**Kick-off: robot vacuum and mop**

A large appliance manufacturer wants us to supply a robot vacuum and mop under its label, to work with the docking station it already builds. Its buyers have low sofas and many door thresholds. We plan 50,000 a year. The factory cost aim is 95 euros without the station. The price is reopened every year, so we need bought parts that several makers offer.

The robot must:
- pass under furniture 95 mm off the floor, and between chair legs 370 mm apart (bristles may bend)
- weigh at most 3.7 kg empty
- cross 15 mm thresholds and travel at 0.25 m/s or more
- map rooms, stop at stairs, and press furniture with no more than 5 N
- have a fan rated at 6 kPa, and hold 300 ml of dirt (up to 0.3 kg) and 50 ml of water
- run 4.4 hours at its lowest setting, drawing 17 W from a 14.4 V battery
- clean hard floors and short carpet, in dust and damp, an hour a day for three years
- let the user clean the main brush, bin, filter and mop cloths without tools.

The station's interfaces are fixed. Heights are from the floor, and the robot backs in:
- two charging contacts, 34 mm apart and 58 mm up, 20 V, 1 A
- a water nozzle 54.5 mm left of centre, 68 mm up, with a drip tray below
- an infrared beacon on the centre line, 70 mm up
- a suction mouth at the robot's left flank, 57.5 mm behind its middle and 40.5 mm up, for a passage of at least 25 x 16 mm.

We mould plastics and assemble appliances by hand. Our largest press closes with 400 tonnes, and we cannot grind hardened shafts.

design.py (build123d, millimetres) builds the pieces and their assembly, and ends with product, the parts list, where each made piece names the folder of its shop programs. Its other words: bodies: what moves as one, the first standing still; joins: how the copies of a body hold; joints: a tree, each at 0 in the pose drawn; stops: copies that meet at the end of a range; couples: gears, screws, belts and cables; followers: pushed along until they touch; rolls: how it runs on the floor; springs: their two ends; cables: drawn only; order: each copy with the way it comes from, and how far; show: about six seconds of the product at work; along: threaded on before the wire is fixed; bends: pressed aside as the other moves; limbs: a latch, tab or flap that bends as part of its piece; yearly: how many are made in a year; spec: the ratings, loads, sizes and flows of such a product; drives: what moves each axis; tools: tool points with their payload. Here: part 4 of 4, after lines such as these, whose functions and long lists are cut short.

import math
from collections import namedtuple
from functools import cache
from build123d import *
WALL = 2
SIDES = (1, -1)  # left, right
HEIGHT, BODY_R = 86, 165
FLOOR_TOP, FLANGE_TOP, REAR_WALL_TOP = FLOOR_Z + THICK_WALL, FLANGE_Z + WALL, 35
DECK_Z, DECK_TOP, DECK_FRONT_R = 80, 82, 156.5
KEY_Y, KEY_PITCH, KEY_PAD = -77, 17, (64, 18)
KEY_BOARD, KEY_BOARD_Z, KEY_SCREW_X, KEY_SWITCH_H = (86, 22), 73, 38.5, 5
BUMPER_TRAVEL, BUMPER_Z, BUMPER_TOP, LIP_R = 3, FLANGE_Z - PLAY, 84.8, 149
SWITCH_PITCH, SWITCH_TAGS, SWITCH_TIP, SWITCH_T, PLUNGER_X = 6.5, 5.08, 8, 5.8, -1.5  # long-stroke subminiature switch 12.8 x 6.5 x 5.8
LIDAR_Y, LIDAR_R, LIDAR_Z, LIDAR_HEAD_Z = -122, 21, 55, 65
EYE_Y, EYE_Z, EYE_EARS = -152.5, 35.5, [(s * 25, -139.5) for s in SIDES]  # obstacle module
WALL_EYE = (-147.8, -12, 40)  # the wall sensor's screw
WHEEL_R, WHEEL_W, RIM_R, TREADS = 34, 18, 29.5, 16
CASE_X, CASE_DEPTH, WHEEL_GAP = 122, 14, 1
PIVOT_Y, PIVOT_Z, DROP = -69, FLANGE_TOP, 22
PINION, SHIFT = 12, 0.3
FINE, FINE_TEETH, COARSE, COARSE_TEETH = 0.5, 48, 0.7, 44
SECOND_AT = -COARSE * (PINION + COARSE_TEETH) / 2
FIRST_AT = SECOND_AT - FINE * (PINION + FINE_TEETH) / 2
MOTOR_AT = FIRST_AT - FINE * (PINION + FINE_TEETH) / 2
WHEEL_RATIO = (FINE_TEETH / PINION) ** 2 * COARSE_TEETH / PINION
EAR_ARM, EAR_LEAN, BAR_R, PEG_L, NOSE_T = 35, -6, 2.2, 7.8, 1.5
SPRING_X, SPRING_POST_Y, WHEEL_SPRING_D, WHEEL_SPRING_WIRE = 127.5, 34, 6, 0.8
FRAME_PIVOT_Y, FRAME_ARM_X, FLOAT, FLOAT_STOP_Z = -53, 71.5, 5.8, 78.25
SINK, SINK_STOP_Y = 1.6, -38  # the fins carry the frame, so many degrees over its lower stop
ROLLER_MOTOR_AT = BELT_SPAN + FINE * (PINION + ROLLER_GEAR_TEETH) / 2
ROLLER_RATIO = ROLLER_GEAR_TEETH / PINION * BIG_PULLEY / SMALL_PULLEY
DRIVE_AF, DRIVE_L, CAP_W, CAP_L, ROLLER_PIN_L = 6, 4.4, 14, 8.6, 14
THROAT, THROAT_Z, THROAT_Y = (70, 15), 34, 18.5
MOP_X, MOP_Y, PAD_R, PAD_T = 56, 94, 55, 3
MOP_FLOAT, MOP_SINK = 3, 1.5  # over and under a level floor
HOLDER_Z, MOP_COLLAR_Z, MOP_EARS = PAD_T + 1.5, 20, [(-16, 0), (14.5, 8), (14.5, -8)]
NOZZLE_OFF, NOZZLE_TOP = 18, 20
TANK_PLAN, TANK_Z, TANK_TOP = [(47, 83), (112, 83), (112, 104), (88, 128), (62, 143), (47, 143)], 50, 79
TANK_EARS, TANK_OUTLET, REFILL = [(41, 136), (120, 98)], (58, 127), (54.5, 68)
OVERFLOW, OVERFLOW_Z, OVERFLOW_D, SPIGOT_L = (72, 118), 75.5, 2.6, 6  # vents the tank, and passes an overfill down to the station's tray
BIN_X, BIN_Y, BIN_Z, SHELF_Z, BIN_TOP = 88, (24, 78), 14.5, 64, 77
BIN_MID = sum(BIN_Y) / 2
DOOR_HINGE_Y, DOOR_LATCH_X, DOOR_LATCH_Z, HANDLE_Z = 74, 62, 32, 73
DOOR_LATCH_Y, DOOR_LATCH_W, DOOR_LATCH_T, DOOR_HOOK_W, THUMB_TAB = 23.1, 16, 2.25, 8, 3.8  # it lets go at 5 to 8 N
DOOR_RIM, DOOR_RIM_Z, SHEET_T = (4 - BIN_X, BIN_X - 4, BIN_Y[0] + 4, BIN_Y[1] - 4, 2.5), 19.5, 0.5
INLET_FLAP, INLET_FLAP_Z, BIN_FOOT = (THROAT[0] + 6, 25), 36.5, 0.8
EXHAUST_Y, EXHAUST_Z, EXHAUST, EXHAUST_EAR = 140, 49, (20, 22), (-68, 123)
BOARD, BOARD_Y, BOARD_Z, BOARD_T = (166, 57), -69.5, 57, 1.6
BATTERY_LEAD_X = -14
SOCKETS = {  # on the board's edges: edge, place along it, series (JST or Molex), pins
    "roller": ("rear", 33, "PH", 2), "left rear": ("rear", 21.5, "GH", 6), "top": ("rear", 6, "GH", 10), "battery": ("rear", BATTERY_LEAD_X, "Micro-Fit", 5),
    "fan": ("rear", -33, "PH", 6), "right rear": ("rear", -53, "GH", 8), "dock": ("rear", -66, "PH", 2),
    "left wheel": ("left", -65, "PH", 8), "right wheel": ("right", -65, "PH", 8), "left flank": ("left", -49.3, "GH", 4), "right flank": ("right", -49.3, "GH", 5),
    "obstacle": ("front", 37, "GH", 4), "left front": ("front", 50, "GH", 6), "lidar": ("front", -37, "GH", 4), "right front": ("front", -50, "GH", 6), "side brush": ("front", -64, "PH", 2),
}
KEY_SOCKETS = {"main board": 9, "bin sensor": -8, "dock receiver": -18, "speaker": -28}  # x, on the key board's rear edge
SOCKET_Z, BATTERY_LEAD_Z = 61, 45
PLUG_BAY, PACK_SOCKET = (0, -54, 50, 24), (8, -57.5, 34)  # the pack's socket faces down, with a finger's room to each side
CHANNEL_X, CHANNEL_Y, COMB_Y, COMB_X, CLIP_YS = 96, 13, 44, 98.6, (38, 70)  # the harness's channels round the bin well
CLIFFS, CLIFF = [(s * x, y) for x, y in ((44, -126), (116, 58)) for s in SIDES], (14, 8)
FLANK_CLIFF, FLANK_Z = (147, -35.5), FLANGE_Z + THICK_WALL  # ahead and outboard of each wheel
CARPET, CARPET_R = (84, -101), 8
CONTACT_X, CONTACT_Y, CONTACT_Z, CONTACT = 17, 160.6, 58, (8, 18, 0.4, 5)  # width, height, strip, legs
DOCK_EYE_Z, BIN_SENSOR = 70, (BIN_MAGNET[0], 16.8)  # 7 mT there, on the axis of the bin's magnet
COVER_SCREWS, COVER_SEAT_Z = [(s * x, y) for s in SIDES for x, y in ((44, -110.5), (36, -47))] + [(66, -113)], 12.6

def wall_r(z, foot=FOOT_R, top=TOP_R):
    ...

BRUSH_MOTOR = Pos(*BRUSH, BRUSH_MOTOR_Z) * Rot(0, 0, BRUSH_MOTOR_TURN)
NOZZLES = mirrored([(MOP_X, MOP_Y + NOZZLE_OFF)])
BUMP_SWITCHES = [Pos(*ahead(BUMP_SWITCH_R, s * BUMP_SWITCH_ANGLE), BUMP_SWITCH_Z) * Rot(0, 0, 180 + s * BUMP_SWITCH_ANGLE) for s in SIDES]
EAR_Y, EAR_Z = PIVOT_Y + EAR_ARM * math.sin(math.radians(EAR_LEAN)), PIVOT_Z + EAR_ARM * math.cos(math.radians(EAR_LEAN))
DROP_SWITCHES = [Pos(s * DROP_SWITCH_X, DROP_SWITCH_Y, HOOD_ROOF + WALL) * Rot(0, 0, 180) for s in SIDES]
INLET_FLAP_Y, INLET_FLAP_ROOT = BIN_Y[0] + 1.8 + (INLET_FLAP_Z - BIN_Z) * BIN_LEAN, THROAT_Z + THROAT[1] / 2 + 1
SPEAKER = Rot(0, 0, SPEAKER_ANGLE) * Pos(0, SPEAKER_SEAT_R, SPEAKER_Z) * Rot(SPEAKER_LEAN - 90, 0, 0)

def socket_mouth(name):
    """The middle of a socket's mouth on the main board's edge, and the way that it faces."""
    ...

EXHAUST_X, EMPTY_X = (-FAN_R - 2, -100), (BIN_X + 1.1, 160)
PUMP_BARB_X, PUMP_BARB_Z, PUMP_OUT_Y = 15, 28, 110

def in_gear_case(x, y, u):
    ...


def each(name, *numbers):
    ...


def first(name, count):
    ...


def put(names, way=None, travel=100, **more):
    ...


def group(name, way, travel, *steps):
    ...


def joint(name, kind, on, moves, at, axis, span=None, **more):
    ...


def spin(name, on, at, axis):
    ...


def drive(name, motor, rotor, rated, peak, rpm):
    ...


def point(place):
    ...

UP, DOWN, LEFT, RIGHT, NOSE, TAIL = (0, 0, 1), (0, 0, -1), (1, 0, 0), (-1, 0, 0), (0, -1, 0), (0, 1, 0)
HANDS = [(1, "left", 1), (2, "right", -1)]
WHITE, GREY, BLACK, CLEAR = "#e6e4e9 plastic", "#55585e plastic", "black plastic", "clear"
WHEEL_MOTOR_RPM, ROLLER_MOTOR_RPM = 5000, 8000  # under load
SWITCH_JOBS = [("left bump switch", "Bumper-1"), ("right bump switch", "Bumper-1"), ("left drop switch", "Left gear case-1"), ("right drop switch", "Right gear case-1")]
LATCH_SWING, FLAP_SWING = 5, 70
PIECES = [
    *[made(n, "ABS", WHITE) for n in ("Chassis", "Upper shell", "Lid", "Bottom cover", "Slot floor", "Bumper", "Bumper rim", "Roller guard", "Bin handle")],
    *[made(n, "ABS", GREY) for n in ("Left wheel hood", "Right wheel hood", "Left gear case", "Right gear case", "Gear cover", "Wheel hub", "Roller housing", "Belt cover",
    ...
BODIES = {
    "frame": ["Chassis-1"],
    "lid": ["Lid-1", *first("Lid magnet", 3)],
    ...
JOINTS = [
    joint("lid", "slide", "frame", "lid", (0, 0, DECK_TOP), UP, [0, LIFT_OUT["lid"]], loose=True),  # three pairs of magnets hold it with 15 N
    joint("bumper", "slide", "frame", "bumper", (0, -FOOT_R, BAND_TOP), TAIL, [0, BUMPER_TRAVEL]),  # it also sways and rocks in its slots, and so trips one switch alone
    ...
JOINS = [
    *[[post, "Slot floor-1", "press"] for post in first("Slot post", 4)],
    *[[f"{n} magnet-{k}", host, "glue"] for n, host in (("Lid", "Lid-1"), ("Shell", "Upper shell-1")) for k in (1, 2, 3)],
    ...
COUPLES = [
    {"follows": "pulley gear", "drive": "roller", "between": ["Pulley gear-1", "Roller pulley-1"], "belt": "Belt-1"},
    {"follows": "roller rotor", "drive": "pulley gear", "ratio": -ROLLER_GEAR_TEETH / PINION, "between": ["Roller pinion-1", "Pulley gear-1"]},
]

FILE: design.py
DRIVES = [
    drive("roller", "Roller motor-1", "Roller motor shaft-1", 0.05, 0.16, round(ROLLER_MOTOR_RPM / ROLLER_RATIO)), drive("side brush", "Brush motor-1", "Brush spindle-1", 0.05, 0.15, 200),
    drive("lidar", "Lidar-1", "Lidar head-1", 0.002, 0.005, 360), drive("fan", "Fan-1", "Impeller-1", 0.008, 0.012, 35000),
]
STOPS = [
    *[{"joint": "bumper", "at": at, "between": ["Bumper rim-1", "Chassis-1"]} for at in (0, BUMPER_TRAVEL)],
    {"joint": "roller frame", "at": -SINK, "between": ["Roller housing-1", "Chassis-1"]}, {"joint": "roller frame", "at": FLOAT, "between": ["Roller housing-1", "Upper shell-1"]},
]
SPRINGS, WHEEL_STEPS, MOP_STEPS = [], [], []
for n, hand, s in HANDS:
    case, hood, out, inward = f"{hand.title()} gear case-1", f"{hand.title()} wheel hood-1", (s, 0, 0), (-s, 0, 0)
    arm, wheel, mop, lift = f"{hand} arm", f"{hand} wheel", f"{hand} mop", f"{hand} mop float"
    one = lambda name: f"{name}-{n}"
    case_screws, motor_screws = each("Case screw", *range(4 * n - 3, 4 * n + 1)), each("Wheel motor screw", 2 * n - 1, 2 * n)
    gear_pins, bushes = each("Gear pin", n, n + 2), each("Short bush", n, n + 2)
    train = [(wheel, one("Output gear"), 0, None), (f"{hand} second gear", one("Second gear"), SECOND_AT, COARSE_TEETH),
             (f"{hand} first gear", one("First gear"), FIRST_AT, FINE_TEETH), (f"{hand} rotor", one("Wheel pinion"), MOTOR_AT, FINE_TEETH)]
    BODIES |= {
        arm: [case, one("Gear cover"), one("Wheel motor"), *case_screws, *motor_screws, *gear_pins, *bushes],
        wheel: [one("Wheel hub"), one("Tyre"), one("Wheel axle"), one("Output gear")],
        f"{hand} second gear": [one("Second gear")], f"{hand} first gear": [one("First gear")], f"{hand} rotor": [one("Wheel motor shaft"), one("Wheel pinion")],
        mop: [one("Mop spindle"), one("Mop washer"), one("Mop screw"), one("Mop spring")],
        lift: [one("Mop holder"), one("Hook and loop ring"), one("Mop pad")],
    }
    JOINTS += [
        joint(arm, "hinge", "frame", arm, (s * CASE_X, PIVOT_Y, PIVOT_Z), LEFT, [-DROP, 0], lifted=True),
        *[spin(name, arm, (s * CASE_X, y, WHEEL_R), LEFT) for name, _, y, _ in train],
        spin(mop, "frame", (s * MOP_X, MOP_Y, FLANGE_TOP), UP), joint(lift, "slide", mop, lift, (s * MOP_X, MOP_Y, HOLDER_Z + 6), UP, [-MOP_SINK, MOP_FLOAT], lifted=True),
    ]
    COUPLES += [{"follows": b[0], "drive": a[0], "ratio": -b[3] / PINION, "between": [b[1], a[1]]} for a, b in zip(train, train[1:])]
    DRIVES += [drive(wheel, one("Wheel motor"), one("Wheel motor shaft"), 0.22, 0.5, round(WHEEL_MOTOR_RPM / WHEEL_RATIO)), drive(mop, one("Mop motor"), one("Mop spindle"), 0.12, 0.28, 180)]
    JOINS += [
        *[[name, case, "press"] for name in gear_pins + bushes], [one("Wheel pinion"), one("Wheel motor shaft"), "press"],
        [one("Output gear"), one("Wheel axle"), "press"], [one("Wheel hub"), one("Wheel axle"), "press"], [one("Tyre"), one("Wheel hub"), "overmould"],
        [one("Hook and loop ring"), one("Mop holder"), "glue"], [one("Hook and loop ring"), one("Mop pad"), "sew"],  # the pad only clings to the hooks, and peels off for washing
        [one("Brush tuft"), "Brush hub-1", "overmould"], [one("Door pin"), "Bin door-1", "press"], [one("Handle pin"), "Bin handle-1", "press"],
    ]
    STOPS += [*[{"joint": arm, "at": at, "between": [case, hood]} for at in (0, -DROP)],
              {"joint": lift, "at": -MOP_SINK, "between": [one("Mop holder"), one("Mop washer")]}, {"joint": lift, "at": MOP_FLOAT, "between": [one("Mop holder"), one("Mop spindle")]}]
    SPRINGS += [
        {"copy": one("Wheel spring"), "from": [arm, [s * SPRING_X, EAR_Y + BAR_R, EAR_Z]], "to": ["frame", [s * SPRING_X, SPRING_POST_Y - BAR_R, EAR_Z]]},
        {"copy": one("Mop spring"), "from": [lift, [s * MOP_X, MOP_Y, HOLDER_Z + WALL]], "to": [mop, [s * MOP_X, MOP_Y, MOP_COLLAR_Z]]},
    ]
    WHEEL_STEPS += [
        *group(arm, UP, 100, put(case), put([bushes[0], *gear_pins], out, 30), put(bushes[1], inward, 20),
               put([one("Wheel motor"), one("Wheel motor shaft")], inward, 50), put([*motor_screws, one("Wheel pinion")], out, 30),
               put(one("First gear"), out, 30), put(one("Second gear"), out, 30),
               *group(f"{hand} axle", out, 50, put(one("Output gear")), put(one("Wheel axle"), out, 40)),
               *group(wheel, inward, 70, put(one("Wheel hub")), put(one("Tyre"), in_place="poured")),  # injected over the hub, as are the roller's fins and the brush's hub
               put(one("Gear cover"), out, 20), put(case_screws, out, 20), put(one("Pivot pin"), out, 45)),
        put(hood, UP), put(each("Hood screw", *range(3 * n - 2, 3 * n + 1)), UP), put(one("Wheel spring"), UP, 30), put([f"Switch-{n + 2}", f"Switch plunger-{n + 2}"], UP, 30), put(f"Switch screw-{n + 2}", UP, 30),
    ]
    MOP_STEPS += [put(one("Mop spring"), DOWN, 30), put(one("Mop holder"), DOWN, 30), put(one("Mop washer"), DOWN, 20), put(one("Mop screw"), DOWN, 20),
                  put(one("Hook and loop ring"), DOWN, 20), put(one("Mop pad"), DOWN, 20)]

ORDER = [
    put("Chassis"), put(["Long bush-1", *first("Battery foam", 2)], DOWN, 60), put(["Carpet sensor-1", *first("Cliff sensor", 6), *first("Fan mount", 3)], UP),
    *group("caster", DOWN, 40, put("Caster fork"), *group("caster roller", DOWN, 30, put("Caster roller"), put("Caster axle", LEFT, 35))), put("Caster stem", UP),
    put(first("Bumper leaf", 2), NOSE, 30), put(first("Leaf screw", 2), NOSE, 30), *[put([f"Switch-{n}", f"Switch plunger-{n}"], UP) for n in (1, 2)], put(first("Switch screw", 2), UP),
    *group("roller module", UP, 100, put("Roller housing"), put(["Long bush-2", "Pulley pin-1"], LEFT, 30),
           *group("roller motor", RIGHT, 40, put(["Roller motor-1", "Roller motor shaft-1"]), put("Roller pinion", LEFT, 20)), put(first("Roller motor screw", 2), LEFT, 30),
           put("Drive shaft", path=[[-25, 0, 0], [0, 0, -30]]), put("Roller pulley", LEFT, 25), put("Pulley gear", LEFT, 25), put("Belt", in_place="wound"),  # the endless belt goes on with its pulleys
           put("Belt cover", LEFT, 20), put(first("Belt cover screw", 3), LEFT, 20), put("Throat seal", TAIL, 20),
           {"group": "roller", "steps": [put("Roller core"), put("Roller fins", in_place="poured"), put("Roller plug", RIGHT, 20), put("Roller pin", RIGHT, 25),
                                         *group("end cap", RIGHT, 20, put("Roller cap"), put("Short bush-5", LEFT, 10))]},
           put("@roller", path=[[-DRIVE_L - 0.3, 0, 0], [0, 0, -50]])),
    *WHEEL_STEPS,
    put(["Brush motor-1", "Brush spindle-1"], UP), put(first("Brush motor screw", 3), UP),
    *[put([f"Mop motor-{n}", f"Mop spindle-{n}"], UP) for n in (1, 2)], put(first("Mop motor screw", 6), UP), put("Pump", UP), put(first("Pump screw", 2), UP),
    put(["Fan-1", "Impeller-1"], UP), *group("exhaust", UP, 100, put("Exhaust duct"), put("Exhaust foam", LEFT, 50)),
    *group("emptying", UP, 100, put("Emptying duct"), put("Emptying gasket", RIGHT, 10)),
    *group("tank", UP, 100, put("Tank base"), put("Tank", UP, 30), put("Refill valve", TAIL, 20)), put(first("Tank screw", 2), UP),
    *group("fan duct", UP, 40, put("Fan duct"), put("Fan seal", DOWN, 10), put("Duct gasket", NOSE, 10)), put(first("Duct screw", 4), UP),
    put(["Obstacle module-1", "Wall sensor-1", "Main board-1"], UP), put([*first("Sensor screw", 3), *first("Board screw", 4)], UP),
    put(["Lidar-1", "Lidar head-1"], UP), put(first("Lidar screw", 4), UP),
    put("Slot floor", UP, 40), put([*first("Slot floor screw", 4), *first("Slot post", 4), "Splash sheet-1"], UP, 40),
    *group("top", UP, 80, put("Upper shell"), put(first("Shell magnet", 3), UP, 10), put(["Key pad-1", "Bin sensor-1"], DOWN, 80), put("Key board", DOWN, 80),
           *group("speaker", DOWN, 80, put("Speaker"), put("Speaker ring", SPEAKER.z_axis.direction, 10)),
           put(first("Key board screw", 2), DOWN, 80), put(["Dock receiver-1", *first("Charging contact", 2)], TAIL, 20)),
    put(first("Shell screw", 8), UP, 40), put("Emptying door", LEFT, 30),
    *group("bumper", NOSE, 180, put("Bumper"), put("Front window", NOSE, 10), put("Side window", RIGHT, 30)), put("Bumper rim", DOWN, 40), put(first("Rim screw", 6), DOWN, 30),
    put("Battery", DOWN, 60), put("Bottom cover", DOWN, 30), put(first("Bottom screw", len(COVER_SCREWS)), DOWN, 30),
    *group("guard", DOWN, 40, put("Roller guard"), put("Guard lip", DOWN, 10)),
    *group("brush", DOWN, 30, put(first("Brush tuft", 2)), put("Brush hub", in_place="poured")), put("Brush washer", DOWN, 20), put("Brush screw", DOWN, 20), *MOP_STEPS,
    *group("bin", UP, 90, put("Bin"), put("Inlet flap", path=[[0, 5, 0], [0, 0, -45]]), put("Bin flap", LEFT, 10),
           *group("bin door", DOWN, 35, put("Bin door"), put("Door seal", UP, 35)), put("Door pin-1", LEFT, 15), put("Door pin-2", RIGHT, 15),
           *group("filter", UP, 30, put("Filter"), put("Filter gasket", DOWN, 15)),
           *group("bin cover", UP, 20, put("Bin cover"), put("Bin magnet", DOWN, 10)), put("Bin handle", UP, 30), put("Handle pin-1", LEFT, 15), put("Handle pin-2", RIGHT, 15)),
    *group("lid", UP, 20, put("Lid"), put(first("Lid magnet", 3), DOWN, 10)),
]


def run(d, colour, corners, aside=0, on="frame", carried_points=1):
    """A core or hose in straight runs with round bends at its corners, so far beside that line; its last points ride on that body."""
    corners = [Vector(corner) for corner in corners]
    ways = [(b - a).normalized() for a, b in zip(corners, corners[1:])]
    side = ways[0].cross(Vector(UP)) * aside
    points = [(corners[0] + side, ways[0])]
    for corner, before, after in zip(corners[1:], ways, ways[1:]):
        angle = before.get_angle(after)
        if angle > 0.1:
            back = (BEND * d + abs(aside)) * math.tan(math.radians(angle) / 2)
            points.append((corner - before * back + side, before))
            side = side.rotate(Axis((0, 0, 0), before.cross(after)), angle)
            points.append((corner + after * back + side, after))
    points.append((corners[-1] + side, ways[-1]))
    points = [a for a, b in zip(points, points[1:]) if (b[0] - a[0]).length > 0.5] + points[-1:]
    bodies = ["frame"] * (len(points) - carried_points) + [on] * carried_points
    return {"d": d, "finish": colour, "through": [[body, [round(v, 2) for v in at], [round(v, 3) for v in way]] for body, (at, way) in zip(bodies, points)]}


def lead(d, *corners, **end):
    """Feed and return side by side."""
    return [run(d, colour, corners, s * 0.52 * d, **end) for s, colour in zip(SIDES, (FEED, RETURN))]  # signal cores and plugs are not drawn


def plug(name, aside=0, out=6):
    """A lead's first run, straight out of its socket."""
    (x, y), (u, v) = socket_mouth(name)
    return [(x + abs(v) * aside + u * k, y + abs(u) * aside + v * k, SOCKET_Z) for k in (0, out)]


def round_bin(name, aside, s, z, lane=0):
    """From a rear socket over the roller and along the bin well's front, to the channel on that side."""
    start = plug(name, aside)
    return [*start, (start[0][0], -6, z), (start[0][0], CHANNEL_Y - lane, z), (s * (CHANNEL_X + lane), CHANNEL_Y - lane, z)]


def down(x, y, z, top=SOCKET_Z):
    return [(x, y, top), (x, y, z)]


def under_deck(name, y, z):
    """From a socket of the key board, under the deck's ribs to y."""
    x, edge = KEY_SOCKETS[name], KEY_Y + KEY_BOARD[1] / 2
    return [(x, edge, KEY_SOCKET_Z), (x, edge + 12, KEY_SOCKET_Z), (x, edge + 30, z), (x, y, z)]


def to_rear_wall(lane_z, x, z, end):
    """Through the shell's clips and round the fan."""
    return [(-CHANNEL_X, 96, lane_z), (-50, 146, z), (x, 146, z), (x, end, z)]


BEND = 3.3  # bend radius in diameters
FEED, RETURN, HOSE = "red plastic", BLACK, "white rubber"
CONTACT_LEG = (CONTACT_Z + (CONTACT[1] - CONTACT[2]) / 2, CONTACT_Y - CONTACT[3])
ROLLER_TAG = point(in_gear_case(ROLLER_MOTOR_AT + 9, 0, -43.8))
BRUSH_TAG = point(BRUSH_MOTOR * Pos(30, 8.3, 30.5))
SPEAKER_TAG = point(SPEAKER * Pos(0, -9, -4.2))
KEY_SOCKET_Z, LOOP_Z, TOP_X, DOCK_X, KEY_X = KEY_BOARD_Z - 2, 67, SOCKETS["top"][1], SOCKETS["dock"][1], KEY_SOCKETS["main board"]
# The shell's two leads lie in service loops over the roller: they are plugged in with the shell held 100 above its seat.
TOP_LOOP = [*plug("top", 0, 9), (TOP_X, -17, LOOP_Z), (TOP_X, 0, LOOP_Z), (-50, 0, LOOP_Z), (-50, -24, LOOP_Z), (KEY_X, -24, LOOP_Z), (KEY_X, -38, LOOP_Z), (KEY_X, -52, KEY_SOCKET_Z), (KEY_X, KEY_Y + KEY_BOARD[1] / 2, KEY_SOCKET_Z)]
DOCK_LOOP = [*plug("dock", 0, 9), (DOCK_X, -20, LOOP_Z), (DOCK_X, 4, LOOP_Z), (-79, 4, LOOP_Z), (-79, -36, LOOP_Z), (-CHANNEL_X, -36, LOOP_Z), (-CHANNEL_X, -24, LOOP_Z), (-CHANNEL_X, -10, 70)]

# Rails: battery 14.4 V, 8 A at most, fused in the pack, through the main switch; 5 V 2 A from a buck converter, fed by battery or station; 3.3 V 0.8 A from a linear regulator.
# The station's 20 V 1 A feeds a charger that works without the controller: 0.18 A into a flat pack, then 0.9 A up to 16.8 V, with timer and thermistor.
# The power key closes the main switch and the controller holds it; it lets go when idle or low, and the board then draws about 40 uA.
# Wheels (0.7 A, which spares the gears), roller (2.2 A), mops (1 A) and side brush (0.5 A) each have a DRV8870 bridge with that current limit, on the socket of their name or side.
# The controller reads the currents of roller, mops and side brush, and stops one that is jammed.
# The fan has its own driver and takes battery, speed demand and speed signal on "fan". The pump has a low-side switch on 5 V, on "right rear".
# Hall encoders and drop switches go to the controller on the wheels' sockets; cliff, carpet and wall sensors and bump switches on the front, rear and flank sockets.
# A quad-core processor with its own memory works out the maps, on up to 2 W from the 5 V rail; the controller runs motors and sensors.
# Lidar and obstacle module take 5 V and a serial line. Bin sensor, dock receiver and speaker plug into the key board, and that into "top"; the contacts go to "dock".
# There are no brakes and no stop button: the power key, a cliff or a dropped wheel switches the bridges off.
CABLES = [
    *lead(2, *plug("battery", 0, 13), (BATTERY_LEAD_X, BOARD_Y + BOARD[1] / 2 + 13, BATTERY_LEAD_Z), *down(BATTERY_LEAD_X, -50, 15, BATTERY_LEAD_Z), (*PACK_SOCKET[:2], 15), PACK_SOCKET),
    *lead(1.1, *plug("roller"), (27, -27, ROLLER_TAG[2]), (27, *ROLLER_TAG[1:]), ROLLER_TAG, on="roller frame", carried_points=3),
    *lead(1, *plug("side brush"), (SOCKETS["side brush"][1], *BRUSH_TAG[1:]), BRUSH_TAG),
    *lead(1.5, *round_bin("fan", 0, -1, 63), (-CHANNEL_X, 100, 63), (-72, 100, 63), (-50, 100, 56), (-29.4, 100, 56)),
    *lead(1, *round_bin("right rear", 3.5, -1, 60), (-CHANNEL_X, 85, 60), *down(-36, 85, 26, 60), (-14, 85, 26), (-14, 104, 26), (-9, 104, 26)),  # pump
    *[run(1.2, colour, [*DOCK_LOOP, *to_rear_wall(70, s * CONTACT_X, *CONTACT_LEG)], 0.62 * s) for s, colour in zip(SIDES, (FEED, RETURN))],
    run(2.5, RETURN, TOP_LOOP),  # ten cores in a sleeve
    *lead(1, *under_deck("dock receiver", -6, 72), (-CHANNEL_X, -6, 72), *to_rear_wall(72, 0, DOCK_EYE_Z, wall_r(DOCK_EYE_Z) - WALL - 6)),
    *lead(1, *under_deck("speaker", -10, 74), (-CHANNEL_X, -10, 74), (-CHANNEL_X, 103, 74), SPEAKER_TAG),
    *lead(0.9, *under_deck("bin sensor", -1, 74), (BIN_SENSOR[0], -1, 74), (BIN_SENSOR[0], BIN_SENSOR[1] - 1.75, 74)),
    *lead(1.2, *plug("lidar", 0, 22), (-LIDAR_R - 0.9, -120, SOCKET_Z)),
    *lead(1.2, *plug("obstacle", 0, 22), (37, -120, 48), (37, -136, 48), (14, -136, 48), (14, EYE_Y + 8, 48)),
    *lead(1, *plug("left front", 3.2), *down(CARPET[0], -104, FLOOR_TOP + 10)),
    *lead(1, *plug("right flank", 1.5, 9), (-92, -34.5, 62.5), *down(-147, -34.5, WALL_EYE[2] + 16, 62.5)),  # wall sensor
    run(4, HOSE, [*down(*TANK_OUTLET, PUMP_BARB_Z, TANK_Z - SPIGOT_L), (PUMP_BARB_X, TANK_OUTLET[1], PUMP_BARB_Z)]),
    run(6, HOSE, down(*OVERFLOW, NOZZLE_TOP, TANK_Z - SPIGOT_L)),
]
for (n, hand, s), bump, drop, nozzle in zip(HANDS, BUMP_SWITCHES, DROP_SWITCHES, NOZZLES):
    encoder, mop_tag, cliff = (s * (CASE_X - 33.3), MOTOR_AT), (s * (MOP_X + 57.2), MOP_Y - 8.3, FLANGE_TOP + 13), CLIFFS[n + 1]
    CABLES += [
        *lead(1, *plug(f"{hand} wheel", 3.5, 14), (s * 97, -60, 52.3), (s * 97, -38, 52.3), (encoder[0], -38, 52.3), *down(*encoder, WHEEL_R + 11.7, 52.3), on=f"{hand} arm"),
        *lead(1, *plug(f"{hand} front", -3.2 * s, 28), (s * 46.8, CLIFFS[0][1], FLOOR_TOP + 7)),  # front cliff sensor
        *lead(1, *plug(f"{hand} flank", -1.5, 12), (s * 95, -37.5, 64), (s * 140, -37.5, 64), *down(s * 154, -24, 36, 64), *down(s * FLANK_CLIFF[0], FLANK_CLIFF[1], FLANK_Z + 7, 36)),
        *lead(1.1, *round_bin(f"{hand} rear", 1.5 if s > 0 else 0.5, s, 55), *down(s * CHANNEL_X, 76.5, mop_tag[2], 55), (mop_tag[0], 76.5, mop_tag[2]), mop_tag),
        *lead(1, *round_bin(f"{hand} rear", -2.5, s, 57.5), *down(s * CHANNEL_X, 80, 19.5, 57.5), (cliff[0], 80, 19.5), (cliff[0], cliff[1] + CLIFF[1] / 2, 19.5)),
        run(3.5, HOSE, [(s * PUMP_BARB_X, PUMP_OUT_Y, PUMP_BARB_Z), (s * 22, PUMP_OUT_Y, PUMP_BARB_Z), (s * 38, PUMP_OUT_Y + 1, 32.3), *down(*nozzle, NOZZLE_TOP, 32.3)]),
    ]
    for k, colour in enumerate((FEED, RETURN)):  # each switch's common and its make contact
        tag = lambda switch, back: point(switch * Pos((s if switch is bump else -s) * k * SWITCH_TAGS, -5 - back, SWITCH_T / 2))
        CABLES += [
            run(1, colour, [*plug(f"{hand} wheel", -2.5 - 2 * k, 17 + 1.3 * k), (s * (100 + 1.3 * k), -38.5 - 2 * k, SOCKET_Z), tag(drop, 8.5 - 2 * k), tag(drop, 0)]),
            run(1, colour, [*plug(f"{hand} front", s * (0.6 - 1.2 * k), 12 + k), *down(*tag(bump, 9)), tag(bump, 0)]),
        ]


def cleaning(roll, turns):
    return {"roll": roll, "side brush": 720 * turns, "roller": 1800 * turns, "left mop": 720 * turns, "right mop": -720 * turns, "lidar": 1080 * turns, "fan": 3600 * turns}


product = {
    "name": "Slim robot vacuum and mop",
    "yearly": 50000,
    "pieces": {name: entry for piece in PIECES for name, entry in piece.items()},
    "bodies": BODIES,
    "joins": JOINS,
    "joints": JOINTS,
    "stops": STOPS,
    "couples": COUPLES,
    "drives": DRIVES,
    "followers": [{"joint": name, "between": [f"Switch plunger-{n}", by], "toward": -1} for n, (name, by) in enumerate(SWITCH_JOBS, 1)],
    "limbs": [{"name": "door latch", "of": "Bin door-1", "box": [[DOOR_LATCH_X - DOOR_LATCH_W / 2 - 1, BIN_Y[0] - 8, BIN_Z + WALL + 0.5], [DOOR_LATCH_X + DOOR_LATCH_W / 2 + 1, BIN_Y[0] + 2, DOOR_LATCH_Z + 11]],
               "at": [DOOR_LATCH_X, DOOR_LATCH_Y - DOOR_LATCH_T / 2, BIN_Z + WALL + 0.5], "axis": list(LEFT), "range": [0, LATCH_SWING]},
              {"name": "inlet flap", "of": "Inlet flap-1", "box": [[-INLET_FLAP[0], INLET_FLAP_Z - INLET_FLAP_ROOT, -1], [INLET_FLAP[0], INLET_FLAP[1], 2]],
               "at": [0, INLET_FLAP_Y + SHEET_T, INLET_FLAP_ROOT], "axis": list(LEFT), "range": [0, FLAP_SWING]},
              *[{"name": f"{key} key", "of": "Key pad-1", "box": [[k * KEY_PITCH - 6, KEY_Y - 6, DECK_Z - 0.5], [k * KEY_PITCH + 6, KEY_Y + 7, HEIGHT + 1]],
                 "at": [k * KEY_PITCH, KEY_Y + 7, HEIGHT - 0.7], "axis": list(LEFT), "range": [0, 4]} for k, key in enumerate(("dock", "power", "spot"), -1)]],
    "bends": [[leaf, "Bumper-1"] for leaf in first("Bumper leaf", 2)] + [["Emptying gasket-1", "Door pin-1"]] + [[f"{seal}-1", "Bin-1"] for seal in ("Duct gasket", "Emptying gasket", "Throat seal", "Door seal")],
    "springs": SPRINGS,
    "rolls": {"along": list(NOSE), "wheels": [["left wheel", "Tyre-1"], ["right wheel", "Tyre-2"], ["caster roller", "Caster roller-1"]]},
    "tools": [{"on": "Bin-1", "at": [0, BIN_MID, THROAT_Z], "payload_kg": 0.3}],
    "cables": CABLES,
    "order": ORDER,
    "show": [
        {"move": cleaning(300, 1), "seconds": 3, "steady": True},
        {"move": {"bumper": BUMPER_TRAVEL}, "seconds": 0.3},
        {"move": {**cleaning(0, 2), "bumper": 0}, "seconds": 3, "steady": True},
    ],
    "spec": {"size": [2 * BODY_R, None, HEIGHT], "grams": 3300, "volts": 14.4, "watts": 17, "run_hours": 4.4,
             "loads": [{"joint": "bin", "newtons": 10}],  # a full bin and its seals
             "flows": [{"of": "air", "bar": 0.06, "in": [0, THROAT_Y - 3, THROAT_Z], "out": [EXHAUST_X[0] - 20, EXHAUST_Y, EXHAUST_Z], "open": {"inlet flap": FLAP_SWING}, "bore": 8}]},
}
